**Product**
A jet-driven sewer camera: a wheeled carriage that the truck's jetting water pushes along the pipe, with a hand-wound cable reel on a trolley.

**Who needs it and why**
A builder of jetting trucks fits it to one contractor's truck. The crew wants to see a pipe while cleaning it, without a second vehicle.

**Volume and cost**
- 30 a year
- Build cost under EUR 9,000; tooling under EUR 3,000 in all

**In the sewer**
- Pipes of 250 mm bore and up
- Reach: 100 m of pipe from a manhole 8 m deep
- Manholes 600 mm across inside; the crew draws the carriage up by its hose
- Hose pull on a snagged carriage: 1,000 N
- Grit, sewage, and up to 5 m of water over the camera
- Picture upright within 10 degrees, however the carriage rolls

**At the street**
- One person cranks the reel, with up to 10 N m, and watches the picture standing, in sun or rain
- Distance shown on the picture, within 1 m in 100 m
- The camera cable must not pull the braked trolley over
- The handle takes a 300 N pull
- Rain and wash-down

**Fits the truck**
- Water: 138 bar at the nozzle, at most 80 l/min; hose end G1/2
- Supply: 24 V DC, 18 W
- Trolley bay: 700 mm wide, 800 mm deep, 1,050 mm high
- Two people lift it: 50 kg at most, all included
- The contractor's standard monitor: 241 x 180 x 35 mm, 12 V, 8 W, VESA 75 back, two M4 threads in each side

**Open**
Processes and suppliers are the designer's choice.

---

**What the pipe and the truck ask**

The water does the driving, so the first question is thrust. At 138 bar a jet leaves at √(2 × 13.8 MPa / 1,000 kg/m³) = 166 m/s. Six 1.2 mm jets with a discharge factor of 0.9 pass 61 l/min. Set 20° off the axis, they push with 1.01 kg/s × 166 × cos 20° = 158 N. Jets of 1.4 mm would take 83 l/min, more than the truck gives.

The other cases are 1,000 N on the hose, 300 N on the handle and 10 N m on the crank.

**A carriage that runs in a round pipe**

The carriage is 190 mm wide and 106 mm high, on six 70 mm wheels. Four wheels would do on a smooth floor. But the frame's lowest edge is 17 mm up, and a taller ridge would ground it between axles 310 mm apart. A middle pair halves that span.

In a 250 mm pipe the tyres touch the wall about 48° from the bottom, so their tread is a half circle. The hubs are acetal and run on the 10 mm shoulders of stainless screws. They have no seals; they are cheap to replace when grit wears them.

Deck, spine and side rails are laser-cut 304 sheet, 3 and 5 mm thick, screwed together. At 30 a year this needs no tooling.

**The nozzle must fold**

A nozzle fixed to the frame is simplest, but the whole carriage is then about 610 mm long and can't lie flat in a 600 mm manhole. Worse, a hose drawn upward would bend the nozzle's 7 x 18 mm tongue: 1,000 N × 136 mm over 147 mm³ is above 900 MPa.

So the nozzle hangs on a link that swings from 6° down to 90° up, and yaws 20° each way. Raised, it leaves about 460 mm on the floor, and it lines up with the hose. The 6 mm yaw pin then sees 1,000 / (2 × 28 mm²) = 18 MPa in shear. The 8 mm link pin bends at about 145 MPa, or some 190 with the hose 20° to one side, which a screw ordered as A2-70 carries (yield 450 MPa).

The nozzle is turned from 316. The outer wall round its G1/2 thread is 4.5 mm at the thinnest: 13.8 × 10.5 / 4.5 = 32 MPa, against a yield near 205. No jet stands at the top, where the cable trails.

**Keeping the picture upright**

A motor could level the camera, but it would need a sensor and more cores in the cable. Instead the camera turns in two 6801 bearings with a brass half ring under it. The ring weighs about 89 g with its centre 12.3 mm below the axis, which gives 10.7 N mm at most. The capsule slip ring takes 1 N mm, so it stops about 5° off; bearing friction adds to that.

The head is a 316 tube and cap with an acetal bezel and a sapphire window. Its 2 mm O-rings are squeezed to 1.6 mm, or 20 %. Eight LEDs sit on an aluminium ring whose skirt passes their heat to the tube across 0.7 mm. A rubber lead plugs into the cap, and a split grip on the spine takes its pull.

**Reel and cage**

The reel holds 122 m of 8 mm video cable. Five turns always stay on the 120 mm core, and they use 2 m. Even stacked squarely, ten layers on the 170 mm wide drum hold it and reach 280 mm, inside 300 mm flanges.

A welded frame needs a jig and straightening. Grooved 20 mm aluminium profile is sawn, drilled and screwed, and the drum's bearing plates slide along its grooves to tighten the belt. That choice serves the cost aim.

One person can't crank, watch the screen and guide the cable. A 24 to 72 tooth belt therefore drives a bought self-reversing screw of 24 mm lead, which moves the traveller 24 / 3 = 8 mm a drum turn: one cable width.

Left open, belt and traveller would catch the fingers of whoever cranks. So 3 mm aluminium sheets are screwed to the cage's grooves: two at either side, one across the front and a strip over the belt. The front sheet ends 27 mm under the traveller's moving fairlead, more than the 25 mm at which a finger is safe. The cable's rollers run ahead of the cage above it, so the gaps there stay open, and two signs warn of crushed hands.

**Counting metres**

Counting drum turns is cheapest, but the winding radius about doubles from core to full drum. Instead the cable rolls over a measuring wheel 200 mm round, on an encoder of 200 pulses: one a millimetre. A sprung roller holds it there with about 18 N (10.8 N × 57 / 35). The cable runs straight at this point, so its pull doesn't load the encoder.

Six small grooved rollers bend it before and after, on a radius of about 80 mm, ten cable diameters; a seventh keeps it in the grooves. One sheave of that radius would be 150 mm across, on a traveller 40 mm long.

**A brake that slips**

A locking brake would let a runaway carriage pull the trolley over. Here the knob comes home on its bush, and a spring then presses the pad with 222 N (27.8 N/mm × 8 mm). At 67 mm radius, with a friction factor of 0.4, the drum slips at 6 N m. That is 93 N on the cable at the bare core, and I estimate 105 N past the guide rollers, against 135 N that would tip the paid-out trolley on its castors alone.

The crank isn't limited. Its 10 N m takes 90 N at the grip and gives 156 N at the bare core, which would tip a trolley that stands untied on its castors alone. So a snagged carriage is drawn back by the hose, and the grab handle takes a strap to the truck. A strap can be forgotten, so two ears of the front base carry fixed feet, 70 mm ahead of the cage and 10 mm off the ground. At a kerb the handle is drawn back, to lift them over.

The paid-out trolley weighs about 286 N. Rocked on to the feet, it has its centre some 310 mm behind them, and the cable pulls 370 mm up: the cable alone tips it at 286 × 310 / 370 = 240 N, half as much again as 156 N. But the hand's 90 N, pulling up and forward at the lower front of its round, adds up to 36 N m: 58 + 36 = 94, against 89 that the feet hold. Where the feet hang over the manhole, the cable drops almost plumb, and the castors alone hold the trolley: 156 N × 160 mm is 25 N m, and with the hand up to 52, against 50. The handwheel needs a clutch that slips below 10 N m.

**Handle, monitor and box**

Each upright is solid 20 mm 6061 bar. Half the 300 N acts 435 mm above the upper bolt, and the drilled section there sees about 150 MPa against a yield of 275. The monitor tilts between cork washers on one upright, facing the crank. A sheet hood keeps rain off; it hides part of the picture when down and swings up 58° for viewing.

The control box has a rim, lugs and bosses. A mould would use up the tooling money at 30 a year, so it is sintered in PA12 and painted. The one mould bought is the tyre's, for 180 tyres a year.

**Cables and power**

The truck's 24 V enters the box through an M12 inlet. The monitor takes 8 W. The cable gets up to 20 V × 0.35 A = 7 W for camera and lamps. That leaves 3 W for the counter and converter losses.

The cable's tail passes through the drum core, a clamp and the hollow shaft to a six-way slip ring. The encoder's lead hangs in a loop, so the traveller can run from end to end.

**Assembly and service**

The level wind goes on the front base plate, then side frames, rear plate, castors and front feet. The wound reel is lowered in before the top rails close the cage. Sheet guards, handwheel, slip ring, control box, handle and monitor follow. The carriage is built apart, and its head is vacuum-tested through a port.

To change the cable, the slip ring is taken off, the tail clamp is slackened from outside the flange and the old tail draws the new one through.

**Check against the brief**

- 250 mm pipe: the carriage fits, at 190 x 106 mm. The cable's stiff end sleeve, drawn standing up, must lie back over the nozzle there; to be tested.
- Reach: the cable is long enough, about 120 m for 108. Whether 158 N drags the hose that far has to be worked out from its weight, and tested.
- 600 mm manhole: met, 460 mm with the nozzle raised.
- 1,000 N hose pull: the pins carry it by calculation; the frame, above all the deck's 3 mm wings under an upward pull, has to be calculated and tested.
- 5 m of water: to be tested.
- Upright within 10°: about 5° from the slip ring alone; 10° leaves the bearings 10.7 × sin 10° − 1 = 0.9 N mm; to be tested.
- Distance within 1 %: resolution 1 mm; slip on a wet cable to be tested. How the control board writes it on the picture isn't shown, and has to be designed.
- Cranking at 10 N m: 90 N at the grip; whether that suits one person all day is to be tested. Cranking while standing isn't met: the grip turns 234 to 456 mm above the ground. The crank must move up, with a drive down to the drum. Up there the hand tips the trolley more easily, so the clutch's slip has to be worked out for that height.
- Viewing in sun and rain: in sun, to be tested. In rain not met: the raised hood leaves part of the screen uncovered. The monitor needs a clear rain cover; how it closes round the yoke and the hood's pivots, and leaves the keys in reach, has to be worked out, and glare and heat under it are to be tested.
- Cable can't tip the braked trolley: met by calculation on the slipping brake, about 105 N against some 240 N on the feet; to be tested. Not met at full crank: on a snag, more than about 9 N m can tip an untied trolley, until the handwheel has its clutch.
- 300 N on the handle: the uprights carry it by calculation; the printed elbows are to be tested.
- Rain and wash-down: the box is gasketed, to be tested; the monitor's in-line BNC plug shows no seal and needs a boot. Sheets guard most of the belt and the lower part of the traveller. Above the front sheet, and from the top of the cage, both can still be reached, and the belt also through the gap behind the bearing plate at the crank, so fingers must keep clear there, as the signs say. Signs aren't enough: these gaps need fixed guards.
- Water: met, 61 l/min, G1/2.
- 18 W: enough only if the counter and converter losses stay within 3 W; to be tested. The 5 V rail alone may draw 5 × 0.6 = 3 W, so the loads have to be added up, and the lamps' current cut to suit.
- Bay: met for the trolley with its feet; about 570 x 685 mm with the castors swung to their worst, 925 mm high with the hood down. It has no holder for the carriage; the buyer has to be asked where that rides.
- Mass: 46 kg estimated against 50, before the rain cover and the other changes; to be weighed.
- Monitor: met, VESA 75.
- Cost and tooling: not costed; quotes have to be set against EUR 9,000 and 3,000. Profile cage, laser-cut sheet, printed box and passive levelling serve them.

The model that follows still lacks the rain cover. It has to be drawn before release, like the further guards, the clutch and the raised crank.

design.py (build123d, millimetres) builds the pieces and their assembly, and ends with product, the parts list, where each made piece names the folder of its shop programs. Its other words: bodies: what moves as one, the first standing still; joins: how the copies of a body hold; joints: a tree, each at 0 in the pose drawn; stops: copies that meet at the end of a range; couples: gears, screws, belts and cables; springs: their two ends; cables: drawn only; order: each copy with the way it comes from, and how far; show: about six seconds of the product at work; yearly: how many are made in a year; spec: the ratings, loads, sizes and flows of such a product; drives: what moves each axis; unit: two parts of one bought reducer or screw. Part 1 of 5:

FILE: design.py
"""Jet-driven sewer camera on six wheels, with its hand-wound reel trolley."""

import math
from functools import cache
from typing import NamedTuple

from build123d import *


X, Y, Z = Vector(1, 0, 0), Vector(0, 1, 0), Vector(0, 0, 1)
SIDES = (-1, 1)
ON_FLOOR = (Align.CENTER, Align.CENTER, Align.MIN)
HANGING = (Align.CENTER, Align.CENTER, Align.MAX)
PITCH = {2: 0.4, 3: 0.5, 4: 0.7, 5: 0.8, 6: 1, 8: 1.25, 10: 1.5}  # ISO coarse threads
CLEAR = {2: 2.2, 3: 3.4, 4: 4.5, 5: 5.5, 6: 6.6, 8: 9, 10: 11}  # ISO 273 medium
DOWEL_FIT = 0.03  # holes for dowels are reamed so much under size
K_FACTOR = 0.38

# ---------------------------------------------------------------- trolley: x across, y from the cable's end to the handle
# Cage, of 20 series profile with slot 6
BAR, SLOT_W, SLOT_LIP, SLOT_ROOM, SLOT_DEEP, CORE_HOLE = 20, 6, 2, 12, 6, 4.2
CAGE_W, CAGE_L, POST_L = 320, 480, 280
CASTOR_D, CASTOR_H, CASTOR_TRAIL, CASTOR_BOLTS = 125, 155, 38, (80, 60)
CASTOR_X, CASTOR_YS = 152, (46, 474)
CASTOR_TURNS = (15, 5, -90, -70)  # the way each wheel trails
PEDAL_AT, PEDAL_DOWN = (-63, -25), 15  # the rear pair brakes by a pedal
TREADLE_L, TREADLE_T, TREADLE_DOWN = 84, 3, 20  # the front pair, on which the tether's pull leans, brakes by a treadle on the fork's side
BASE_W, BASE_L, BASE_T = 396, 112, 10
# Fixed feet, on ears of the front base: clear of the castors' swing and of the tether, they keep a hard crank from tipping the trolley
FRONT_FOOT_X, FRONT_FOOT_Y, FRONT_FOOT_D, FRONT_FOOT_GAP, FRONT_EAR_W = 104, -70, 25, 10, 32
FRONT_FOOT_L = CASTOR_H - FRONT_FOOT_GAP
FLOOR = CASTOR_H + BASE_T  # top of the base plates
POST_X, POST_YS = (CAGE_W - BAR) / 2, (BAR / 2, CAGE_L - BAR / 2)
TOP_Z, LOW_Z = FLOOR + POST_L + BAR / 2, FLOOR + 50  # middles of the top and the lower rails
MID_POST_Y, MID_RAIL_Y, FOOT_SCREW_X = 145, 175, 80
CROSS_L = CAGE_W - 2 * BAR
BRACKET_T, BRACKET_HOLE = 3, 12
SKIRT_L, SKIRT_H, SKIRT_T = 228, 72, 3  # ends short of the bearing plates, which slide to tighten the belt
SKIRT_HOLES = [(BAR / 2, 22), (60, LOW_Z + BAR / 2 - FLOOR), (205, LOW_Z + BAR / 2 - FLOOR)]
# Sheet guards, as thick as the skirts: their sizes and the middles of their holes
SIDE_GUARD, SIDE_GUARD_Z = (SKIRT_L, 226), FLOOR + SKIRT_H + 1
SIDE_GUARD_HOLES = [(BAR / 2, 30), (MID_POST_Y, 30), (70, TOP_Z - SIDE_GUARD_Z), (215, TOP_Z - SIDE_GUARD_Z)]
FRONT_GUARD, FRONT_GUARD_OFF = (CAGE_W, 100), 2  # two washers keep it off the large pulley
FRONT_GUARD_HOLES = [(x, z) for x in (BAR / 2, CAGE_W - BAR / 2) for z in (16, 86)]
BELT_GUARD = (47, 345)  # leaves a finger's room beside the drum
BELT_GUARD_HOLES = [(BELT_GUARD[0] - BAR / 2, y) for y in (45, 230, 330)]
SIGN_R, SIGN_T = 29, 0.3
ANGLE_W, ANGLE_H, ANGLE_LIP, ANGLE_T, ANGLE_SCREW_X, VIDEO_HOLE_X = 270, 47, 22, 3, 95, -10
GRAB_W, GRAB_H, GRAB_D, GRAB_R, GRAB_IN = 160, 27, 10, 15, 15  # the grab handle also takes a strap that ties the trolley back to the truck

# Drum
DRUM_Y, DRUM_Z, DRUM_W = 305, FLOOR + 180, 170
FLANGE_D, FLANGE_T, WINDOWS, WINDOW_R, WINDOW_SIZE = 300, 3, 6, 106, (62, 48)
TETHER_D, PACK_D = 8, 260
CORE_D, CORE_WALL, CORE_PORT = 120, 5, (50, 12)
HUB_T, HUB_D, HUB_L, HUB_SCREW_R = 12, 40, 29, 40
TAIL_X = DRUM_W / 2 - HUB_T - CORE_PORT[1] / 2 - 1  # the first layer starts beside a flange
TAIL_R, TAIL_CLAMP, TAIL_GROOVE, TAIL_SCREWS = 36, (24, 30, 14), (TETHER_D, 6.8), 19  # squeezes the tether on the keyed hub
SHAFT_D, SHAFT_FROM, SHAFT_STEP, SHAFT_TO, SHAFT_END_D = 20, -176, 172, 201, 16
SHAFT_BORE, SHAFT_BORE_L, SHAFT_PORT = 13, 126, (-56, 32, 11)  # way of the tether's tail and its plug
ROTOR_SPIGOT, TAIL_D, TAIL_PLUG_D, TAIL_PLUG_L, TAIL_PLUG_THREAD, TAIL_PLUG_IN = 10, 5, 10, 32, 8, 5.5  # M8 connector, IEC 61076-2-104
KEY_L, KEYWAYS = 20, [(86, 6, SHAFT_D), (115, 6, SHAFT_D), (186, 5, SHAFT_END_D)]  # middle, width, shaft; DIN 6885 A
KEY_SUNK, KEY_ROOM = {5: 3, 6: 3.5}, {5: 2.3, 6: 2.8}
PLATE_W, PLATE_T, PLATE_SCREW_Y, UNIT_BOLTS, UNIT_FLANGE = 130, 5, 50, 90, 12  # for flanged bearing units UCFL204
PLATE_SCREW_ZS = (LOW_Z + BAR / 2 - DRUM_Z, TOP_Z - DRUM_Z)
HANDWHEEL_D, HANDWHEEL_RIM, HANDWHEEL_HUB_L, CRANK_TURN, GRIP_L = 250, 28, 30, 40, 72
CRANK_R = (HANDWHEEL_D - HANDWHEEL_RIM) / 2
# The brake is a drag that can't tip the trolley: screwed home, its knob presses the lining through a spring, with 220 N and no more.
# The drum then slips at 6 N m, which is 93 N on the tether at the bare core; the jetting hose, not the tether, holds the carriage against its jets.
BRAKE_AT, BRAKE_THREAD, BRAKE_STUD_L, BRAKE_NUT_H, BRAKE_WASHER_T = (42, 52), 10, 60, 8.4, 2  # the nut is set to that slip, on strong thread locker
BRAKE_BUSH_D, BRAKE_BUSH_L, BRAKE_BORE_L, BRAKE_SEAT, BRAKE_HOME, BRAKE_SCREW_R = 34, 64, 42, 16, 9, 12  # the knob comes home on the spigot
PAD_D, PAD_L, PAD_POCKET, LINING_T = 24, 28, 22, 3
DRAG_D, DRAG_WIRE, DRAG_COILS, DRAG_FREE, DRAG_L = 16, 2.5, 5, 31, 23
SLIP_D, SLIP_L, SLIP_GAP, SLIP_SCREW, TAB_W, TAB_T, TAB_DROP, TAB_FOOT = 40, 42, 4, 9, 32, 2, 26, 44

# Level wind: one tether width a drum turn
BELT_PITCH, BELT_TEETH, BELT_W, SMALL_TEETH, LARGE_TEETH, BELT_X = 5, 155, 9, 24, 72, 119  # HTD 5M
BELT_SPAN = 264.8  # the 775 mm belt on these pulleys; it is tightened by sliding the bearing plates along their grooves
WIND_Z = FLOOR + 80
WIND_Y = DRUM_Y - math.sqrt(BELT_SPAN**2 - (DRUM_Z - WIND_Z) ** 2)
WIND_D, WIND_LEAD, JOURNAL_D, ROD_D, ROD_Z = 20, TETHER_D * LARGE_TEETH / SMALL_TEETH, 12, 12, 34
CHEEK_X, CHEEK_T, CHEEK_W, CHEEK_TOP, CHEEK_SCREW_Y = 101, 10, 50, 48, 15
BUSH_D, BUSH_FLANGE = 14, 1  # plastic flanged bushes 12 x 14
TRAVELLER_X, TRAVELLER_W, TRAVELLER_L, TRAVELLER_H, PAWL_NUT_D, TRAVELLER_SCREW_Y = -34, 38, 40, 100, 30, 12
TRAVERSE, WIND_STROKE = CHEEK_X - TRAVELLER_W / 2 - BUSH_FLANGE, 156  # the screw turns the traveller back 3 short of either cheek
WIND_FLOAT, ROD_SCREW_HOLE, ROD_SCREW_SEAT = 1, 6.2, (10, 5.5)  # the rods find their places in the traveller's bushes before they are tightened
JUNCTION_SIZE, JUNCTION_SCREW_Z = (36, 26, 64), 17
P_CLIP_D, P_CLIP_W, P_CLIP_T, P_CLIP_LINER, P_CLIP_BEND, P_CLIP_HOLE = 5, 12, 0.8, 1.5, 1.5, 5.3  # keeps the encoder's lead inboard of the pulley
P_CLIP_HX, P_CLIP_END, P_CLIP_RUN, P_CLIP_ARC, P_CLIP_WIDE, P_CLIP_Z = 11.5, 17.5, 3.6, 272, 14.4, 17

# Distance counter, measured from the top of the fairlead plate, over the traveller's middle.
# The tether runs straight between measuring wheel and pinch roller, so that its pull neither loads the encoder nor changes the count.
# Before and behind them rows of small rollers bend it one way only, on a radius of ten diameters: down to the drum, and at the mouth as far as plumb.
COUNTER_T, COUNTER_WALL_X, COUNTER_YS = 3, 12.5, (-70, -21, 44, 68)  # the wall's nose, the floor's two ends, the wall's tail
NIP_Z, RISE, SPAN_HALF = 83, 25, 42  # the straight span: its middle, its slope and half its length
MEASURE_D, MEASURE_W = 200 / math.pi, 14  # 200 mm round at the root, on which the tether rolls
GROOVE_DEEP, MEASURE_GROOVE = 6, (9, 11)  # widths at the root and at the mouth
ENCODER_D, ENCODER_L, ENCODER_SHAFT, ENCODER_SCREW_R = 50, 40, 10, 20
PINCH_D, PINCH_W, PINCH_ARM, ARM_W, ARM_H, ARM_YS, ARM_SWING = 22, 14, 35, 24.7, 14, (-66, 7), (-3, 5)
GUIDE_D, GUIDE_ROOT, GUIDE_GROOVE_R, GUIDE_W, PIVOT_D, PIVOT_L = 17, 13, 4.25, 24.6, 6, 25
GUIDE_PITCH, GUIDE_STEP, GUIDE_ROWS, KEEPER_GAP = 18, 15, (4, 2), 2.5  # rollers toward the mouth and toward the drum
SPRING_D, SPRING_WIRE, SPRING_COILS, SPRING_FREE, SPRING_L, SPRING_POCKET, SPRING_Y = 9, 0.8, 6, 26, 16, 8, -22  # 18 N on the tether
ROOF_W, ROOF_L = 22, 23.5  # a tab of the wall, on which the spring bears
FAIRLEAD_X, FAIRLEAD_Y, FAIRLEAD_D, FAIRLEAD_L, FAIRLEAD_PIN, FAIRLEAD_HEAD = 23, -82, 26, 68, 10, (25, 8)
FAIRLEAD_T, PRONG_R, PRONG_ROOT = 6, 10, (10.5, -26)  # the plate is forked under the guide rollers

# Handle
UPRIGHT_D, UPRIGHT_X, HANDLE_Z, HANDLE_D, HANDLE_WALL = 20, 120, 890, 28, 2
UPRIGHT_Y = CAGE_L - BAR - UPRIGHT_D / 2
ELBOW_D, ELBOW_DROP, ELBOW_REACH, ELBOW_STOP, ELBOW_SCREW = 36, 48, 38, 18, 10
COLLAR_D, COLLAR_L, COLLAR_Z, COLLAR_LEAD_R = 42, 14, 570, 15.5
COUPLER_D, COUPLER_L, COUPLER_X, COUPLER_UP, COUPLER_LEAN, CLIP_W = 16, 56, -36, 24, 25, 14
STRAP_XS, STRAP_W, STRAP_T = (5, 55), 13, 1.5

# Monitor and hood: they face the handwheel's side
HOOD_X, HOOD_Y, HOOD_Z, HOOD_W, HOOD_T, HOOD_SLOPE = -36, 304, 840, 180, 1.5, 208
MONITOR_LEAN, MONITOR_W, MONITOR_H, MONITOR_T, MONITOR_DOWN, VESA = 41, 241, 180, 35, 124, 75
# Down, the hood keeps off rain and spray. For viewing it swings up on its upper screws, between friction washers.
HOOD_PIVOT, HOOD_REST = (44, 24), (186, 11)  # down the slope from the hood's back edge, and out from the monitor's back; the pivot stands in from the corner
HOOD_OPEN, HOOD_WASHER, HOOD_PIVOT_HOLE, HOOD_NOTCH = 58, (4.3, 9, 0.8), 4.2, 7.4  # shut, its notches rest on the lower screws' heads
HOOD_PAD, HOOD_PAD_X = (44, 190, 1.5), 90
ARM_T, ARM_BOLT_ZS, WASHER_D, WASHER_T = 8, (625, 675), 44, 2
ARM_SEAT_DEEP, ARM_SEAT_ZS = 2.5, (601, 713)  # a flat on the upright, on which the arm can't roll
YOKE_W, YOKE_T, YOKE_PIVOT, BOLT_NECK, TILT_BOLT_L = 100, 5, 32, 6.4, 30
TILTS = (-55, 10)
TILT_STOP_D, TILT_STOP_L, TILT_STOP_R, CLAMP_T = 8, 16, 32, 3
ARM_Y = UPRIGHT_Y - UPRIGHT_D / 2 + ARM_SEAT_DEEP
YOKE_REACH = ARM_Y - ARM_T - WASHER_T - HOOD_Y

# Control box, behind the drum, closed against rain and wash-down
BOX_W, BOX_H, BOX_DEEP, BOX_T, BOX_R, BOX_Y = 200, 100, 56, 3, 8, 452
BOX_RIM_W, BOX_RIM_T, COVER_T, COVER_SCREW_OUT, COVER_SCREW_X = 12, 8, 3, 7, 80
GASKET_OUT, GASKET_W, GASKET_T, GASKET_GROOVE = 1, 3, 3, (4, 2)  # closed-cell foam, squeezed by a third
BOX_SCREW_X, BOX_LUG_W, BOX_LUG_T, INSERT_D = 112, 18, 6, 4
GLAND_XS, GLAND_DEEP, GLAND_HOLE = (60, 25, -10, -45), 31, 12.3
CONTROL_BOARD, CONTROL_PITCH, CONTROL_Y, BOARD_BOSS_D, BOARD_BOSS_H, BOARD_T = (150, 64), (70, 54), -6, 9, 9, 1.6
SWITCH_X, DIMMER_X, INLET_X, PANEL_Y, PLUG_Y, PANEL_THREAD = -50, 0, 50, -8, 17, 16
SWITCH_DEEP, SWITCH_TRAVEL, INLET_DEEP = 33, 2.5, 19

# ---------------------------------------------------------------- carriage: x forward from the middle axle, y to its left
CARRIAGE_AT, CARRIAGE_TURN = (0, -471, 0), -4
WHEELBASE, WHEEL_D, WHEEL_W, WHEEL_Y, RIM_D, RIM_LIP = 155, 70, 20, 85, 40, 2
AXLE_D, AXLE_L = 10, 16  # shoulder screws ISO 7379
RAIL_Y, RAIL_T, RAIL_ZS, RAIL_XS = 72, 5, (17, 32, 55), (-178, 204)  # outer face; bottom, waist, top; ends
TIE_X, TIE_Z, TIE_D = 110, 27, 10
DECK_Z, DECK_T, DECK_FLAT, DECK_SLOPE = 43, 3, 24, 10
WING_XS, WING_SCREW_XS, WING_SCREW_Z = (-88, -31, 31, 92), (-76, -50, 50, 80), 22
SPINE_W, SPINE_T, SPINE_TOP, SPINE_XS, SPINE_WEB_XS = 34, 3, 71, (-240, 37), (-240, 8)  # inside width
SPINE_Z = DECK_Z + DECK_T
DECK_SCREWS = [(x, side * 6) for x in (-68, -8) for side in SIDES]
AXIS_Z = 62  # camera, lead and nozzle link
GRIP_X, GRIP_LONG, GRIP_GAP, GRIP_SCREWS, GRIP_FOOT_X = -111, 32, 0.6, (20, 25), 8
FINGER_X, FINGER_R, FINGER_DEEP = -35, 30, 10  # the spine's walls are cut down where finger and thumb take the plug's lock ring
GUARD_D, GUARD_XS, GUARD_Z, GUARD_POST_D, GUARD_POST_X, POST_SEAT = 8, (-172, 170), 99, 16, 27, 20
LEAD_D, LEAD_BEND_X, LEAD_BEND_R, LEAD_BEND, LEAD_LEAN, LEAD_TAIL = 16, -172, 32, 107, 20, 6
SLEEVE_D, SLEEVE_BORE, SLEEVE_L, HOSE_D = 18, 14, 130, 13
BINDER_W, BINDER_T, BINDER_HEAD, BINDER_BITE = 4.8, 1.3, (8, 7.9, 5.6), 0.5  # cable ties, drawn tight on the hose
ANCHOR_D, ANCHOR_Z, CORES_D, CORES_Y = 4, 45, 3, 5.2  # the aramid of tether and pigtail is tied round a cross pin, beside the splice
JACKET_FROM, HOSE_FROM = 80, 115  # the sleeve is potted to its brim, over 35 of roughened jacket and the hose's end

# Camera head, along its axis from the back of the rear cap
HEAD_X, HEAD_D, HEAD_BORE, BOSS_L, BOSS_SCREWS = 16, 56, 48, 22, (6, 16)
TUBE_FROM, TUBE_TO, BEZEL_FROM, BEZEL_TO, BEZEL_D, BEZEL_THREAD = 46, 149, 124, 160, 64, 12  # M56 x 1.5
APERTURE, WINDOW_D, WINDOW_T, SEAL_BORE, SEAL_CORD, SEAL_GAP = 42, 50, 4, 44, 2, 1.6  # O-rings 44 x 2
SPIGOT_L, TUBE_SCREW, SEAL_GROOVE, CARRIER_SCREW = 18, 4.5, (9.2, 2.5), 14.5  # along the spigot
MOUTH_D, MOUTH_L, MOUTH_CONE = 49.4, 6.5, 20  # the tube is wider than the free O-ring until past its screw holes
SOCKET_SEAL, SOCKET_GROOVE = (14, 1.5), (18, 1.15)  # O-ring in the socket's face
CARRIER_D, CARRIER_SEAT, CARRIER_FROM, CARRIER_TO = 28, 48, 49.5, 86
CAPSULE_D, CAPSULE_L, CAPSULE_NUB = 12.5, 18, 5
WIRE_ROOM_D, WIRE_ROOM_FROM, HEAD_PLUG, HEAD_PLUG_FROM = 22, 20, (8.2, 3.2, 10), 30  # round the capsule, for its plug and the slack of the socket's lead
BEARING_BORE, BEARING_D, BEARING_W, BEARING_FROMS = 12, 21, 5, (55, CARRIER_TO - 5)  # 6801
BEARING_PLAY, CLIP_GROOVE = 0.03, (11.5, 1.1)  # both rings slide in on retaining compound, which leaves the races free
CRADLE_D, CRADLE_FROM, DISC_FROM, DISC_T = 46, 51.5, 88, 5
WEIGHT_BORE, WEIGHT_L, WEIGHT_SCREW_R, WEIGHT_SCREW_TURNS = 30, 22, 19, (-105, -30)
CAMERA_BOARD, CAMERA_HOLE, LENS_D, STANDOFF_LS = 32, 14, 14, (8, 12, 25)
LAMP_D, LAMP_T, LED_BORE, LED_R, LEDS, REGULATOR_BORE = 35, 0.8, 23, 14, 8, 5  # eight 0.5 W LEDs, close behind the window, turn clear of the baffle
SINK_D, SINK_BORE, SINK_SKIRT, SINK_T, SINK_NOSE, SINK_NOTCH = 46.6, 44.4, 20, 2, 4, (7, 13, 2.5)  # the lamp ring hands their heat to the tube across a narrow gap
BAFFLE_D, BAFFLE_BORE, BAFFLE_L, BAFFLE_LIP = 21, 16, 5, (12, 0.5)  # keeps the lamps' light, and its reflection in the window, from the lens
TETHER_PLUG, CAMERA_PLUG, LAMP_PLUG, RING_PLUG = (12, -2.5), (-11, 13), (0, -19.5), (0, -LED_R)

# Nozzle and its link
LINK_X, LINK_L, LINK_BAR, LINK_PIN, NOZZLE_YAW = -224, 38, 16, 8, 7
# At its droop the jets push the carriage on and can't lift its tail; raised, the link lines up with a hose that is drawn straight up the manhole.
LINK_DROOP, LINK_RISE, YAW_SWING = 6, 90, 20  # to the stops
TONGUE_T, YAW_PIN, YAW_AT, FORK_TIP, LINK_PLAY, EYE_PLAY = 7, 6, 86, 6, 1, 0.3  # loose, so that grit can't jam it
TONGUE_FROM = YAW_AT - FORK_TIP * math.cos(math.radians(YAW_SWING)) - LINK_BAR / 2 * math.sin(math.radians(YAW_SWING))  # the fork's corners meet this shoulder
NOZZLE_D, NOZZLE_L, NOSE_D, NOZZLE_FACE_D, CHAMBER_L = 58, 68, 18, 30, 38
INLET_D, INLET_PITCH, INLET_DRILL, INLET_THREAD = 20.955, 1.814, 19, 16  # G1/2, ISO 228
JETS, JET_ANGLE, JET_R, JET_BORE = 6, 20, 20, 1.2
BONDED_SEAL_T, SWIVEL_NECK, SWIVEL_L, SWIVEL_FLATS, SPINDLE_FLATS = 2.49, 16, 56, 32, 24


# ---------------------------------------------------------------- features
class Drilled(NamedTuple):
    at: tuple
    along: Vector
    d: float
    depth: float  # at full diameter
    thread: float = 0  # depth of the thread, where it is tapped
    sink: float = 0  # countersink's diameter, 90 degrees
    flat: bool = False  # flat bottom
    reamed: bool = False
    pitch: float = 0  # if not coarse
    tap_drill: float = 0  # if not the diameter less the pitch

    @property
    def core(self):
        """The drill's diameter."""
        return self.tap_drill or (round(self.d - (self.pitch or PITCH[self.d]), 1) if self.thread else self.d)


def tapped(at, along, d, thread, spare=None):
    """A tapped hole, drilled three pitches deeper than its thread."""
    return Drilled(at, along, d, thread + (3 * PITCH[d] if spare is None else spare), thread)


def countersunk(at, along, screw, depth):
    """For ISO 10642."""
    return Drilled(at, along, CLEAR[screw], depth, sink=round(2.24 * screw + 0.2, 1))


def drill(holes):
    for hole in holes:
        r = hole.core / 2
        with Locations(Plane(hole.at, z_dir=hole.along)):
            Cylinder(r, hole.depth, align=ON_FLOOR, mode=Mode.SUBTRACT)
            if hole.thread:
                Cylinder(hole.d / 2, hole.thread, align=ON_FLOOR, mode=Mode.SUBTRACT)
            if hole.sink:
                Cone(hole.sink / 2, r / 2, hole.sink / 2 - r / 2, align=ON_FLOOR, mode=Mode.SUBTRACT)
            if not (hole.flat or hole.reamed):
                with Locations((0, 0, hole.depth)):
                    Cone(r, 0, 0.6 * r, align=ON_FLOOR, mode=Mode.SUBTRACT)


def land(d, start, end, first=0, last=0):
    """A length of one diameter in a turned profile, with a chamfer at either end (negative in a bore)."""
    points = [(d - 2 * first, start), (d, start + abs(first)), (d, end - abs(last)), (d - 2 * last, end)]
    return list(dict.fromkeys(points))


def half_section(outside, inside=None):
    """The sketch that is revolved about z. Points are (diameter, z), or (diameter, z, radius) at the end of an arc."""
    inside = inside or [(0, outside[0][1]), (0, outside[-1][1])]
    points = [*outside, *inside[::-1], outside[0]]
    with BuildSketch(Plane.XZ) as section:
        with BuildLine():
            for a, b in zip(points, points[1:]):
                ends = (a[0] / 2, a[1]), (b[0] / 2, b[1])
                RadiusArc(*ends, -b[2]) if len(b) > 2 else Line(*ends)
        make_face()
    return section.sketch


class Bend(NamedTuple):
    start: tuple  # the bend's middle line in the flat; the flap lies on its right
    end: tuple
    angle: float  # positive folds up


def bend_radius(t):
    return t if t <= 3 else 1.5 * t


def allowance(t, angle=90):
    return math.radians(abs(angle)) * (bend_radius(t) + K_FACTOR * t)


def developed(outside, t, flange=0):
    """Where a right-angled bend lies in the flat, or, with flange, that flange's free edge; both are outside sizes."""
    setback = t + bend_radius(t)
    return outside - setback + (allowance(t) + flange - setback if flange else allowance(t) / 2)


def folded(blank, t, bends, base=(0, 0)):
    """The blank, t thick, with its bends made; the outermost bend of a flap comes first."""
    sheet = Part() + [Solid.extrude(face, Z * t) for face in blank.faces()]
    for bend in bends:
        start, run, width = Vector(bend.start), Vector(bend.end) - Vector(bend.start), allowance(t, bend.angle)
        out, along = run.normalized().cross(Z), run.normalized()
        edge = Plane(start - out * width / 2, x_dir=out, z_dir=Z)
        zone = Solid.make_box(width, run.length, t, edge)
        hinge = Axis(edge.origin + Z * (t + bend_radius(t) if bend.angle > 0 else -bend_radius(t)), along * -math.copysign(1, bend.angle))
        knees = [Solid.revolve(strip.faces().sort_by(Axis(start, out))[0], abs(bend.angle), hinge) for strip in (sheet & zone).solids()]
        panels = [p if p.is_inside((*base, t / 2)) else p.translate(-out * width).rotate(hinge, abs(bend.angle)) for p in (sheet - zone).solids()]
        sheet = Part() + panels + knees
    return sheet


def polar(r, degrees):
    return r * math.cos(math.radians(degrees)), r * math.sin(math.radians(degrees))


def place(origin, z=Z, x=None):
    return Location(Plane(origin, x_dir=x, z_dir=z))


# ---------------------------------------------------------------- cage
def profile_outline(cells=1):
    """Corners of the grooved section, cells x 1 bars in size, and the middles of its cores."""
    h, a, b = BAR / 2, SLOT_W / 2, SLOT_ROOM / 2
    half = [(a, 0), (a, SLOT_LIP), (b, SLOT_LIP), (b, SLOT_DEEP - a), (a, SLOT_DEEP)]
    groove = [(-u, v) for u, v in half] + half[::-1]
    cores = [BAR * (k - (cells - 1) / 2) for k in range(cells)]
    long, corner = cells * h, 0.8
    side = [(corner - long, -h), *((c + u, v - h) for c in cores for u, v in groove), (long - corner, -h)]
    end = [(long, corner - h), *((long - v, u) for u, v in groove), (long, h - corner)]
    return side + end + [(-u, -v) for u, v in side + end], cores


PROFILE_VOID = [(-6, -2), (-2, -6), (2, -6), (6, -2), (6, 2), (2, 6), (-2, 6), (-6, 2)]  # between the cores of 20 x 40


def profile_section(cells=1):
    outline, cores = profile_outline(cells)
    with BuildSketch() as section:
        Polygon(*outline, align=None)
        with Locations(*((c, 0) for c in cores)):
            Circle(CORE_HOLE / 2, mode=Mode.SUBTRACT)
        if cells > 1:
            Polygon(*PROFILE_VOID, align=None, mode=Mode.SUBTRACT)
    return section.sketch


def bolt_way(at, along, through=BAR):
    """For an M5 cap screw whose head lies on the floor of the groove."""
    return [Drilled(at, along, 9, SLOT_DEEP, flat=True), Drilled(at, along, CLEAR[5], through + 1)]


def core_threads(length, cores=(0,)):
    return [tapped((c, 0, z), way, 5, 15) for c in cores for z, way in ((0, Z), (length, -Z))]


def top_rail_holes(side):
    posts = [hole for y in (*POST_YS, MID_POST_Y) for hole in bolt_way((BAR / 2, 0, y), -X)]
    return posts + bolt_way((0, side * BAR / 2, MID_RAIL_Y), Y * -side)


LOWER_RAIL_L, MID_POST_L = CAGE_L - 2 * BAR, TOP_Z - BAR / 2 - LOW_Z - BAR
CORNER_POST_HOLES = core_threads(POST_L) + [hole for s in SIDES for hole in bolt_way((BAR / 2, 0, LOW_Z + s * BAR / 2 - FLOOR), -X)]
LOWER_RAIL_HOLES = core_threads(LOWER_RAIL_L, profile_outline(2)[1]) + bolt_way((-BAR, 0, MID_POST_Y - BAR), X, 2 * BAR)
FOOT_RAIL_HOLES = [hole for s in SIDES for hole in bolt_way((BAR / 2, 0, CROSS_L / 2 + s * FOOT_SCREW_X), -X)]


def cage_bar(length, holes, cells=1):
    with BuildPart() as bar:
        extrude(profile_section(cells), length)
        drill(holes)
    return bar.part


@cache
def make_left_top_rail():
    return cage_bar(CAGE_L, top_rail_holes(-1))


@cache
def make_right_top_rail():
    return cage_bar(CAGE_L, top_rail_holes(1))


@cache
def make_corner_post():
    return cage_bar(POST_L, CORNER_POST_HOLES)


@cache
def make_mid_post():
    return cage_bar(MID_POST_L, core_threads(MID_POST_L))


@cache
def make_lower_rail():
    return cage_bar(LOWER_RAIL_L, LOWER_RAIL_HOLES, cells=2)


@cache
def make_cross_rail():
    return cage_bar(CROSS_L, core_threads(CROSS_L))


@cache
def make_foot_rail():
    return cage_bar(CROSS_L, FOOT_RAIL_HOLES)


def tapped_through(x, y, t, d):
    return Drilled((x, y, t), -Z, d, t + 4 * PITCH[d], t + 2 * PITCH[d])


def base_holes(end):
    """end: 0 the front plate, 1 the rear one."""
    y = POST_YS[end] - CASTOR_YS[end]
    holes = [tapped_through(s * CASTOR_X + u * CASTOR_BOLTS[1] / 2, v * CASTOR_BOLTS[0] / 2, BASE_T, 8) for s in SIDES for u in SIDES for v in SIDES]
    holes += [tapped_through(s * FOOT_SCREW_X, y, BASE_T, 5) for s in SIDES]
    holes += [countersunk((s * POST_X, y, 0), Z, 5, BASE_T + 1) for s in SIDES]
    cheeks = [(s * (CHEEK_X + CHEEK_T / 2), WIND_Y + v * CHEEK_SCREW_Y - CASTOR_YS[0], 0) for s in SIDES for v in SIDES]
    return holes + [countersunk(at, Z, 5, BASE_T + 1) for at in cheeks if end == 0]


def base_blank():
    with BuildSketch() as blank:
        RectangleRounded(BASE_W, BASE_L, 10)
    return blank.sketch


FRONT_FEET = [(s * FRONT_FOOT_X, FRONT_FOOT_Y - CASTOR_YS[0]) for s in SIDES]


def front_base_blank():
    """Two ears reach ahead of the castors, and carry the feet."""
    with BuildSketch() as blank:
        RectangleRounded(BASE_W, BASE_L, 10)
        with Locations(*((x, y - FRONT_EAR_W / 2) for x, y in FRONT_FEET)):
            RectangleRounded(FRONT_EAR_W, 90, 10, align=(Align.CENTER, Align.MIN))
        fillet(blank.vertices().filter_by(lambda v: abs(v.Y + BASE_L / 2) < 0.1 and abs(v.X) < BASE_W / 2 - 11), 5)
    return blank.sketch


def flat_plate(blank, t, holes=()):
    with BuildPart() as plate:
        extrude(blank, t, dir=Z)
        drill(holes)
    return plate.part


@cache
def make_front_base():
    return flat_plate(front_base_blank(), BASE_T, base_holes(0) + [Drilled((x, y, BASE_T), -Z, CLEAR[8], BASE_T + 1) for x, y in FRONT_FEET])


FRONT_FOOT, FRONT_FOOT_HOLES = land(FRONT_FOOT_D, 0, FRONT_FOOT_L, 2, 0.5), [tapped((0, 0, FRONT_FOOT_L), -Z, 8, 18)]


@cache
def make_front_foot():
    return turned(FRONT_FOOT, holes=FRONT_FOOT_HOLES)


@cache
def make_rear_base():
    return flat_plate(base_blank(), BASE_T, base_holes(1))


def skirt_blank():
    with BuildSketch() as blank:
        RectangleRounded(SKIRT_L, SKIRT_H, 2, align=Align.MIN)
        with Locations(*SKIRT_HOLES):
            Circle(CLEAR[5] / 2, mode=Mode.SUBTRACT)
    return blank.sketch


@cache
def make_skirt():
    return flat_plate(skirt_blank(), SKIRT_T)


def guard_blank(size, holes):
    with BuildSketch() as blank:
        RectangleRounded(*size, 3, align=Align.MIN)
        with Locations(*holes):
            Circle(CLEAR[5] / 2, mode=Mode.SUBTRACT)
    return blank.sketch


@cache
def make_side_guard():
    return flat_plate(guard_blank(SIDE_GUARD, SIDE_GUARD_HOLES), SKIRT_T)


@cache
def make_front_guard():
    return flat_plate(guard_blank(FRONT_GUARD, FRONT_GUARD_HOLES), SKIRT_T)


@cache
def make_belt_guard():
    return flat_plate(guard_blank(BELT_GUARD, BELT_GUARD_HOLES), SKIRT_T)


ANGLE_BENDS = [Bend((ANGLE_W / 2 + 1, developed(ANGLE_H, ANGLE_T)), (-ANGLE_W / 2 - 1, developed(ANGLE_H, ANGLE_T)), -90)]
VIDEO_HOLE_Z = 29


def rear_angle_blank():
    with BuildSketch() as blank:
        RectangleRounded(ANGLE_W, developed(ANGLE_H, ANGLE_T, ANGLE_LIP), 3, align=(Align.CENTER, Align.MIN))
        with Locations(*((s * ANGLE_SCREW_X, BAR / 2) for s in SIDES)):
            Circle(CLEAR[5] / 2, mode=Mode.SUBTRACT)
        with Locations(*((s * GRAB_W / 2, developed(ANGLE_H, ANGLE_T, GRAB_IN)) for s in SIDES)):
            Circle(CLEAR[5] / 2, mode=Mode.SUBTRACT)
        with Locations((-VIDEO_HOLE_X, VIDEO_HOLE_Z)):
            Circle(5, mode=Mode.SUBTRACT)  # grommet of the video lead
    return blank.sketch


@cache
def make_rear_angle():
    with BuildPart() as angle:
        add(folded(rear_angle_blank(), ANGLE_T, ANGLE_BENDS, base=(0, 5)))
    return angle.part


GRAB_HOLES = [tapped((s * GRAB_W / 2, 0, 0), Z, 5, 8.5) for s in SIDES]


@cache
def make_grab_handle():
    with BuildPart() as handle:
        with BuildLine(Plane.XZ) as path:
            FilletPolyline((-GRAB_W / 2, 0), (-GRAB_W / 2, GRAB_H), (GRAB_W / 2, GRAB_H), (GRAB_W / 2, 0), radius=GRAB_R)
        with BuildSketch():
            with Locations((-GRAB_W / 2, 0)):
                Circle(GRAB_D / 2)
        sweep(path=path.wire())
        drill(GRAB_HOLES)
    return handle.part


# ---------------------------------------------------------------- drum
HUB_SCREWS = [polar(HUB_SCREW_R, 45 + 90 * k) for k in range(4)]
TAIL_SPOTS = [(0, s * TAIL_SCREWS / 2 - TAIL_R) for s in SIDES]


def drum_flange_blank():
    with BuildSketch() as blank:
        Circle(FLANGE_D / 2)
        Circle(HUB_D / 2 + 0.25, mode=Mode.SUBTRACT)
        with Locations(*HUB_SCREWS, *TAIL_SPOTS):
            Circle(CLEAR[5] / 2, mode=Mode.SUBTRACT)
        with PolarLocations(WINDOW_R, WINDOWS, start_angle=10):
            SlotOverall(*WINDOW_SIZE, rotation=90, mode=Mode.SUBTRACT)
    return blank.sketch


@cache
def make_drum_flange():
    return flat_plate(drum_flange_blank(), FLANGE_T)


CORE_SCREWS = [((s * CORE_D / 2, 0, z), X * -s) for z in (HUB_T / 2, DRUM_W - HUB_T / 2) for s in SIDES]
DRUM_CORE_HOLES = [Drilled(at, way, CLEAR[4], CORE_WALL + 1, sink=9.6) for at, way in CORE_SCREWS]
CORE_PORT_DEEP = 13


def core_port():
    """The tether dives into the core here."""
    with BuildSketch(Plane((CORE_D / 2, 0, DRUM_W / 2 + TAIL_X), x_dir=Y, z_dir=X)) as port:
        SlotOverall(*CORE_PORT)
    return port.sketch


@cache
def make_drum_core():
    with BuildPart() as core:
        Cylinder(CORE_D / 2, DRUM_W, align=ON_FLOOR)
        Cylinder(CORE_D / 2 - CORE_WALL, DRUM_W, align=ON_FLOOR, mode=Mode.SUBTRACT)
        extrude(core_port(), CORE_PORT_DEEP, dir=-X, mode=Mode.SUBTRACT)
        drill(DRUM_CORE_HOLES)
    return core.part


HUB_DISC_D, HUB_SET_Z = CORE_D - 2 * CORE_WALL - 0.5, 22
DRUM_HUB = land(HUB_DISC_D, 0, HUB_T, 1, 0.5) + land(HUB_D, HUB_T, HUB_L, 0, 1), land(SHAFT_D, 0, HUB_L, -0.5, -0.5)
DRUM_HUB_HOLES = [tapped_through(x, y, HUB_T, 5) for x, y in HUB_SCREWS]
DRUM_HUB_HOLES += [tapped((s * HUB_DISC_D / 2, 0, HUB_T / 2), X * -s, 4, 10) for s in SIDES]
DRUM_HUB_HOLES += [tapped((-HUB_D / 2, 0, HUB_SET_Z), X, 6, 13, 2)] + [Drilled((x, y, 0), Z, CLEAR[5], HUB_T + 1) for x, y in TAIL_SPOTS]


@cache
def make_drum_hub():
    with BuildPart() as hub:
        revolve(half_section(*DRUM_HUB))
        Box(SHAFT_D / 2 + KEY_ROOM[6], 6, HUB_L, align=(Align.MIN, Align.CENTER, Align.MIN), mode=Mode.SUBTRACT)
        drill(DRUM_HUB_HOLES)
    return hub.part


# The tail clamp lies inside the core, and is drawn against the hub by two screws from outside the flange.
# Slackened by 8, it lets the old tether's tail draw the new one through, plug first. Five dead turns on the core take most of the pull.
TAIL_CLAMP_HOLES = [tapped_through(0, s * TAIL_SCREWS / 2, TAIL_CLAMP[2], 5) for s in SIDES]


def tail_clamp_section():
    (_, wide, high), (groove, deep) = TAIL_CLAMP, TAIL_GROOVE
    with BuildSketch(Plane.YZ) as section:
        with Locations((0, high / 2)):
            Rectangle(wide, high)
        with Locations((0, high)):
            SlotOverall(2 * deep, groove, rotation=90, mode=Mode.SUBTRACT)
    return section.sketch


@cache
def make_tail_clamp():
    with BuildPart() as clamp:
        extrude(tail_clamp_section(), TAIL_CLAMP[0] / 2, both=True)
        drill(TAIL_CLAMP_HOLES)
    return clamp.part


SHAFT_GROUND = SHAFT_D - 0.04
DRUM_SHAFT = land(SHAFT_GROUND, SHAFT_FROM, SHAFT_STEP, 1, 0.5) + land(SHAFT_END_D - 0.02, SHAFT_STEP, SHAFT_TO, 0, 0.5)
SHAFT_WAY = Drilled((0, 0, SHAFT_FROM), Z, SHAFT_BORE, SHAFT_BORE_L)
ROTOR_HOLE = tapped((SHAFT_D / 2, 0, SHAFT_FROM + ROTOR_SPIGOT / 2), -X, 4, 5.5, 1.5)  # the slip ring's rotor is pushed in, and doesn't twist the tail
SHAFT_END_HOLE = tapped((0, 0, SHAFT_TO), -Z, 6, 14)


@cache
def make_drum_shaft():
    with BuildPart() as shaft:
        revolve(half_section(DRUM_SHAFT))
        drill([SHAFT_WAY, SHAFT_END_HOLE, ROTOR_HOLE])
        for z, width, d in KEYWAYS:
            with BuildSketch(Plane((d / 2, 0, z), x_dir=Z, z_dir=X)):
                SlotOverall(KEY_L, width)
            extrude(amount=-KEY_SUNK[width], mode=Mode.SUBTRACT)
        with BuildSketch(Plane((0, 0, SHAFT_PORT[0]), x_dir=Z, z_dir=X)):
            SlotOverall(*SHAFT_PORT[1:])
        extrude(amount=SHAFT_D, mode=Mode.SUBTRACT)
    return shaft.part


TAB_SCREWS = [(s * 9, -TAB_FOOT) for s in SIDES]
BRAKE_SCREWS = [polar(BRAKE_SCREW_R, 120 * k + 60) for k in range(3)]
BEARING_PLATE_HOLES = [Drilled((*BRAKE_AT, PLATE_T), -Z, BRAKE_SEAT, PLATE_T + 2)]
BEARING_PLATE_HOLES += [Drilled((BRAKE_AT[0] + x, BRAKE_AT[1] + y, PLATE_T), -Z, CLEAR[4], PLATE_T + 1) for x, y in BRAKE_SCREWS]
BEARING_PLATE_HOLES += [tapped_through(x, y, PLATE_T, 4) for x, y in TAB_SCREWS]


def bearing_plate_blank():
    low, high = PLATE_SCREW_ZS
    with BuildSketch() as blank:
        with Locations((0, (low + high) / 2)):
            RectangleRounded(PLATE_W, high - low + BAR - 1, 6)
            with GridLocations(2 * PLATE_SCREW_Y, high - low, 2, 2):
                Circle(CLEAR[5] / 2, mode=Mode.SUBTRACT)
        Circle(SHAFT_D / 2 + 8, mode=Mode.SUBTRACT)
        with GridLocations(UNIT_BOLTS, 0, 2, 1):
            Circle(CLEAR[10] / 2, mode=Mode.SUBTRACT)
    return blank.sketch


@cache
def make_bearing_plate():
    return flat_plate(bearing_plate_blank(), PLATE_T, BEARING_PLATE_HOLES)


BRAKE_FLOOR = BRAKE_BORE_L - BRAKE_BUSH_L
BRAKE_BUSH = land(BRAKE_BUSH_D, -BRAKE_BUSH_L, 0, 1, 0.5) + land(BRAKE_SEAT - 0.1, 0, BRAKE_HOME, 0, 0.5)
BRAKE_BORE = land(PAD_D + 0.1, -BRAKE_BUSH_L, BRAKE_FLOOR, -0.5)
BRAKE_BUSH_TAP = tapped((0, 0, BRAKE_HOME), -Z, BRAKE_THREAD, BRAKE_HOME - BRAKE_FLOOR + 3)
BRAKE_BUSH_HOLES = [tapped((x, y, 0), -Z, 4, 9) for x, y in BRAKE_SCREWS]
BRAKE_PAD = land(PAD_D, 0, PAD_L, 0, 1)
DRAG_SEAT = Drilled((0, 0, PAD_L), -Z, DRAG_D + 1, PAD_POCKET, flat=True)


def turned(outside, inside=None, holes=()):
    with BuildPart() as piece:
        revolve(half_section(outside, inside))
        drill(holes)
    return piece.part


END_WASHER_T = 4
END_WASHER = land(26, 0, END_WASHER_T, 0.3, 1), land(CLEAR[6], 0, END_WASHER_T)


@cache
def make_end_washer():
    return turned(*END_WASHER)


@cache
def make_brake_bush():
    with BuildPart() as bush:
        revolve(half_section(BRAKE_BUSH))
        revolve(half_section(BRAKE_BORE), mode=Mode.SUBTRACT)
        drill([BRAKE_BUSH_TAP, *BRAKE_BUSH_HOLES])
    return bush.part


@cache
def make_brake_pad():
    return turned(BRAKE_PAD, holes=[DRAG_SEAT])


@cache
def make_brake_spring():
    return turned(land(DRAG_D, 0, DRAG_L), land(DRAG_D - 2 * DRAG_WIRE, 0, DRAG_L))


# The torque tab's web lies under the slip ring; its foot bends down to the plate, its end up behind the slip ring.
TAB_WEB = SLIP_L + SLIP_GAP - SHAFT_FROM - CAGE_W / 2 - PLATE_T + TAB_T
TAB_BENDS = [
    Bend((developed(TAB_WEB / 2, TAB_T), -TAB_W), (developed(TAB_WEB / 2, TAB_T), TAB_W), 90),
    Bend((-developed(TAB_WEB / 2, TAB_T), TAB_W), (-developed(TAB_WEB / 2, TAB_T), -TAB_W), -90),
]


def torque_tab_blank():
    end, foot = developed(TAB_WEB / 2, TAB_T, TAB_DROP), -developed(TAB_WEB / 2, TAB_T, TAB_FOOT - TAB_DROP + TAB_T)
    with BuildSketch() as blank:
        with Locations(((end + foot) / 2, 0)):
            RectangleRounded(end - foot + 16, TAB_W, 3)
        with Locations(*((end, s * SLIP_SCREW) for s in SIDES), *((foot, y) for y, _ in TAB_SCREWS)):
            Circle(CLEAR[4] / 2, mode=Mode.SUBTRACT)
    return blank.sketch


@cache
def make_torque_tab():
    with BuildPart() as tab:
        add(folded(torque_tab_blank(), TAB_T, TAB_BENDS))
    return tab.part


# ---------------------------------------------------------------- level wind and counter
CHEEK_HOLES = [Drilled((0, 0, CHEEK_T), -Z, BUSH_D, CHEEK_T + 2, reamed=True)]
CHEEK_HOLES += [tapped((s * CHEEK_SCREW_Y, FLOOR - WIND_Z, CHEEK_T / 2), Y, 5, 15) for s in SIDES]
CHEEK_HOLES += [tapped((CHEEK_W / 2, s * JUNCTION_SCREW_Z, CHEEK_T / 2), -X, 4, 11) for s in SIDES]
ROD_SCREW_WAYS = [hole for s in SIDES for hole in (Drilled((0, s * ROD_Z, CHEEK_T), -Z, *ROD_SCREW_SEAT, flat=True), Drilled((0, s * ROD_Z, CHEEK_T), -Z, ROD_SCREW_HOLE, CHEEK_T + 0.5))]


def wind_cheek_blank():
    with BuildSketch() as blank:
        with Locations((0, FLOOR - WIND_Z)):
            Rectangle(CHEEK_W, WIND_Z - FLOOR + CHEEK_TOP, align=(Align.CENTER, Align.MIN))
        fillet(blank.vertices().group_by(Axis.Y)[-1], 12)
    return blank.sketch


@cache
def make_wind_cheek():
    return flat_plate(wind_cheek_blank(), CHEEK_T, CHEEK_HOLES + ROD_SCREW_WAYS)


def end_threads(half, d, thread):
    return [tapped((0, 0, s * half), Z * -s, d, thread) for s in SIDES]


GUIDE_ROD, GUIDE_ROD_HOLES = land(ROD_D, -CHEEK_X, CHEEK_X, 0.5, 0.5), end_threads(CHEEK_X, 5, 14)


@cache
def make_guide_rod():
    return turned(GUIDE_ROD, holes=GUIDE_ROD_HOLES)


TRAVELLER_BORES = [(0, PAWL_NUT_D), (-ROD_Z, BUSH_D), (ROD_Z, BUSH_D)]
TRAVELLER_HOLES = [tapped((s * TRAVELLER_SCREW_Y, TRAVELLER_H / 2, TRAVELLER_W / 2), -Y, 5, 9.5) for s in SIDES]
TRAVELLER_HOLES += [tapped((-TRAVELLER_L / 2, 0, TRAVELLER_W / 2), X, 5, 7, 2), tapped((-TRAVELLER_L / 2, P_CLIP_Z, TRAVELLER_W / 2), X, 5, 9, 1.5)]


def traveller_outline():
    with BuildSketch() as outline:
        RectangleRounded(TRAVELLER_L, TRAVELLER_H, 3)
    return outline.sketch


@cache
def make_traveller():
    with BuildPart() as block:
        extrude(traveller_outline(), TRAVELLER_W)
        for y, d in TRAVELLER_BORES:
            drill([Drilled((0, y, z), way, d, TRAVELLER_W / 2, sink=d + 1, flat=True) for z, way in ((0, Z), (TRAVELLER_W, -Z))])
        drill(TRAVELLER_HOLES)
    return block.part


COUNTER_OUT = COUNTER_WALL_X + COUNTER_T
SPAN = Pos(0, 0, NIP_Z) * Rot(RISE, 0, 0)  # y runs along the tether's centre line, toward the drum
PINCH_Z, GUIDE_Z, MEASURE_Z = (PINCH_D + TETHER_D) / 2, -(GUIDE_ROOT + TETHER_D) / 2, -(MEASURE_D + TETHER_D) / 2
ROOF_Z = PINCH_Z + ARM_H / 2 - SPRING_POCKET + SPRING_L


def on_span(y, z, x=0):
    return (SPAN * Pos(x, y, z)).position


def on_wall(at):
    """A place on the bracket's wall, in its flat."""
    return developed(COUNTER_OUT, COUNTER_T, at.Z), at.Y


def roller_row(side, count):
    """The axles of a row, each a step further round the bend."""
    steps = [Vector(polar(GUIDE_PITCH, -GUIDE_STEP * k)) for k in range(1, count)]
    return [(side * at.X, at.Y) for at in (sum(steps[:k], Vector(SPAN_HALF, GUIDE_Z)) for k in range(count))]


KEEPER = (-SPAN_HALF, KEEPER_GAP - GUIDE_Z)  # one more roller, over the first, keeps a level or slack tether in the grooves
GUIDE_SPOTS = [at for side, count in zip(SIDES, GUIDE_ROWS) for at in roller_row(side, count)] + [KEEPER]
COUNTER_BENDS = [Bend(*(on_wall(on_span(SPRING_Y + s * (ROOF_W / 2 + 1), developed(ROOF_Z + COUNTER_T, COUNTER_T))) for s in SIDES), 90),
                 Bend((developed(COUNTER_OUT, COUNTER_T), COUNTER_YS[1] - 1), (developed(COUNTER_OUT, COUNTER_T), COUNTER_YS[2] + 1), 90)]
ENCODER_SCREWS = [polar(ENCODER_SCREW_R, turn) for turn in (0, 120, 240)]  # up, along
COUNTER_HOLES = [Drilled(at, along, d, COUNTER_T + 4 * PITCH[d], COUNTER_T + 2 * PITCH[d]) for at, along, d in (
    *((on_span(y, z, COUNTER_OUT), -X, 5) for y, z in (*GUIDE_SPOTS, (PINCH_ARM, PINCH_Z))), (on_span(SPRING_Y, ROOF_Z + COUNTER_T), -Z.rotate(Axis.X, RISE), 6))]
COUNTER_SCREWS = [(0, s * TRAVELLER_SCREW_Y) for s in SIDES]
FAIRLEAD_SPOTS = [(s * FAIRLEAD_X, FAIRLEAD_Y) for s in SIDES]


def counter_bracket_blank():
    nose, front, back, tail = COUNTER_YS
    low, left, brow, roof = 2 * COUNTER_T + 0.5, -TRAVELLER_W / 2, ROOF_Z - COUNTER_T - 2, developed(ROOF_Z + COUNTER_T, COUNTER_T, ROOF_L)
    (a, b), last = (SPRING_Y + s * ROOF_W / 2 for s in SIDES), on_span(*GUIDE_SPOTS[-2])
    wall = [Vector(0, front, low), Vector(0, nose, low), Vector(0, nose, 30), on_span(KEEPER[0] - 9, brow), on_span(a, brow), on_span(a, roof), on_span(b, roof), on_span(b, brow),
            on_span(PINCH_ARM + 10, brow), Vector(0, tail, last.Z + 8), Vector(0, tail, last.Z - 12), Vector(0, back, low)]
    roots = [Vector(on_wall(wall[k])) for k in (0, 4, 7, -1)]
    with BuildSketch() as blank:
        Polygon((left, front), *map(on_wall, wall), (left, back), align=None)
        fillet(blank.vertices().filter_by(lambda v: all((Vector(v) - root).length > 1 for root in roots)), 4)
        with Locations(*COUNTER_SCREWS):
            Circle(CLEAR[5] / 2, mode=Mode.SUBTRACT)
        with Locations(on_wall(on_span(0, MEASURE_Z))):
            Circle(ENCODER_SHAFT / 2 + 2, mode=Mode.SUBTRACT)
            with Locations(*ENCODER_SCREWS):
                Circle(CLEAR[3] / 2, mode=Mode.SUBTRACT)
    return blank.sketch


@cache
def make_counter_bracket():
    with BuildPart() as bracket:
        add(folded(counter_bracket_blank(), COUNTER_T, COUNTER_BENDS))
        drill(COUNTER_HOLES)
    return bracket.part


def fairlead_plate_blank():
    (root, throat), waist, tip = PRONG_ROOT, TRAVELLER_W / 2 + 1, FAIRLEAD_Y - PRONG_R
    half = [(waist, TRAVELLER_L / 2), (waist, throat - 2), (FAIRLEAD_X + PRONG_R, throat - 26), (FAIRLEAD_X + PRONG_R, tip), (FAIRLEAD_X - PRONG_R, tip), (root, throat)]
    with BuildSketch() as blank:
        Polygon(*((-x, y) for x, y in half), *half[::-1], align=None)
        fillet(blank.vertices().group_by(Axis.Y)[0], PRONG_R - 1)
        fillet(blank.vertices().filter_by(lambda v: v.Y > FAIRLEAD_Y + PRONG_R), 4)
        with Locations(*COUNTER_SCREWS):
            Circle(CLEAR[5] / 2, mode=Mode.SUBTRACT)
        with Locations(*FAIRLEAD_SPOTS):
            Circle(CLEAR[6] / 2, mode=Mode.SUBTRACT)
    return blank.sketch


@cache
def make_fairlead_plate():
    return flat_plate(fairlead_plate_blank(), FAIRLEAD_T)


MEASURE_HUB_D, MEASURE_HUB_TO, MEASURE_FLANGE = 22, COUNTER_WALL_X - 0.5, MEASURE_D + 2 * GROOVE_DEEP
MEASURE_SET_Z = (MEASURE_W / 2 + MEASURE_HUB_TO) / 2
MEASURE_RIM = (land(MEASURE_FLANGE, -MEASURE_W / 2, -MEASURE_GROOVE[1] / 2, 0.4) + land(MEASURE_D, -MEASURE_GROOVE[0] / 2, MEASURE_GROOVE[0] / 2)
               + land(MEASURE_FLANGE, MEASURE_GROOVE[1] / 2, MEASURE_W / 2, 0, 0.4))
MEASURING_WHEEL = MEASURE_RIM + land(MEASURE_HUB_D, MEASURE_W / 2, MEASURE_HUB_TO, 0, 0.3), land(ENCODER_SHAFT, -MEASURE_W / 2, MEASURE_HUB_TO, -0.5, -0.5)
MEASURING_WHEEL_HOLES = [tapped((MEASURE_HUB_D / 2, 0, MEASURE_SET_Z), -X, 3, 7.5, 1)]


@cache
def make_measuring_wheel():
    return turned(*MEASURING_WHEEL, MEASURING_WHEEL_HOLES)


# The pinch arm's origin is its pivot, half way through its height.
ARM_WINDOW = (PINCH_W + 0.6, PINCH_D + 6, 3.5)
SPRING_SEAT = Drilled((0, SPRING_Y - PINCH_ARM, ARM_H / 2), -Z, SPRING_D + 1, SPRING_POCKET, flat=True)

PINCH_ARM_HOLES = [Drilled((ARM_W / 2, 0, 0), -X, PIVOT_D + 0.1, ARM_W + 1), Drilled((ARM_W / 2, -PINCH_ARM, 0), -X, 6 - DOWEL_FIT, ARM_W + 2, reamed=True)]


def pinch_arm_outline():
    with BuildSketch() as outline:
        with Locations((0, sum(ARM_YS) / 2)):
            RectangleRounded(ARM_W, ARM_YS[1] - ARM_YS[0], 2)
    return outline.sketch


def pinch_arm_window():
    with BuildSketch() as window:
        with Locations((0, -PINCH_ARM)):
            RectangleRounded(*ARM_WINDOW)
    return window.sketch


@cache
def make_pinch_arm():
    with BuildPart() as arm:
        extrude(pinch_arm_outline(), ARM_H / 2, both=True)
        extrude(pinch_arm_window(), ARM_H, both=True, mode=Mode.SUBTRACT)
        drill([SPRING_SEAT, *PINCH_ARM_HOLES])
    return arm.part


PINCH_ROLLER = land(PINCH_D, -PINCH_W / 2, PINCH_W / 2, 0.5, 0.5), land(6.1, -PINCH_W / 2, PINCH_W / 2)
GUIDE_ROLLER = land(GUIDE_D, -GUIDE_W / 2, GUIDE_W / 2, 2, 2), land(PIVOT_D + 0.1, -GUIDE_W / 2, GUIDE_W / 2)
FAIRLEAD_ROLLER = land(FAIRLEAD_D, 0, FAIRLEAD_L, 1.5, 1.5), land(FAIRLEAD_PIN, 0, FAIRLEAD_L, -0.5, -0.5)
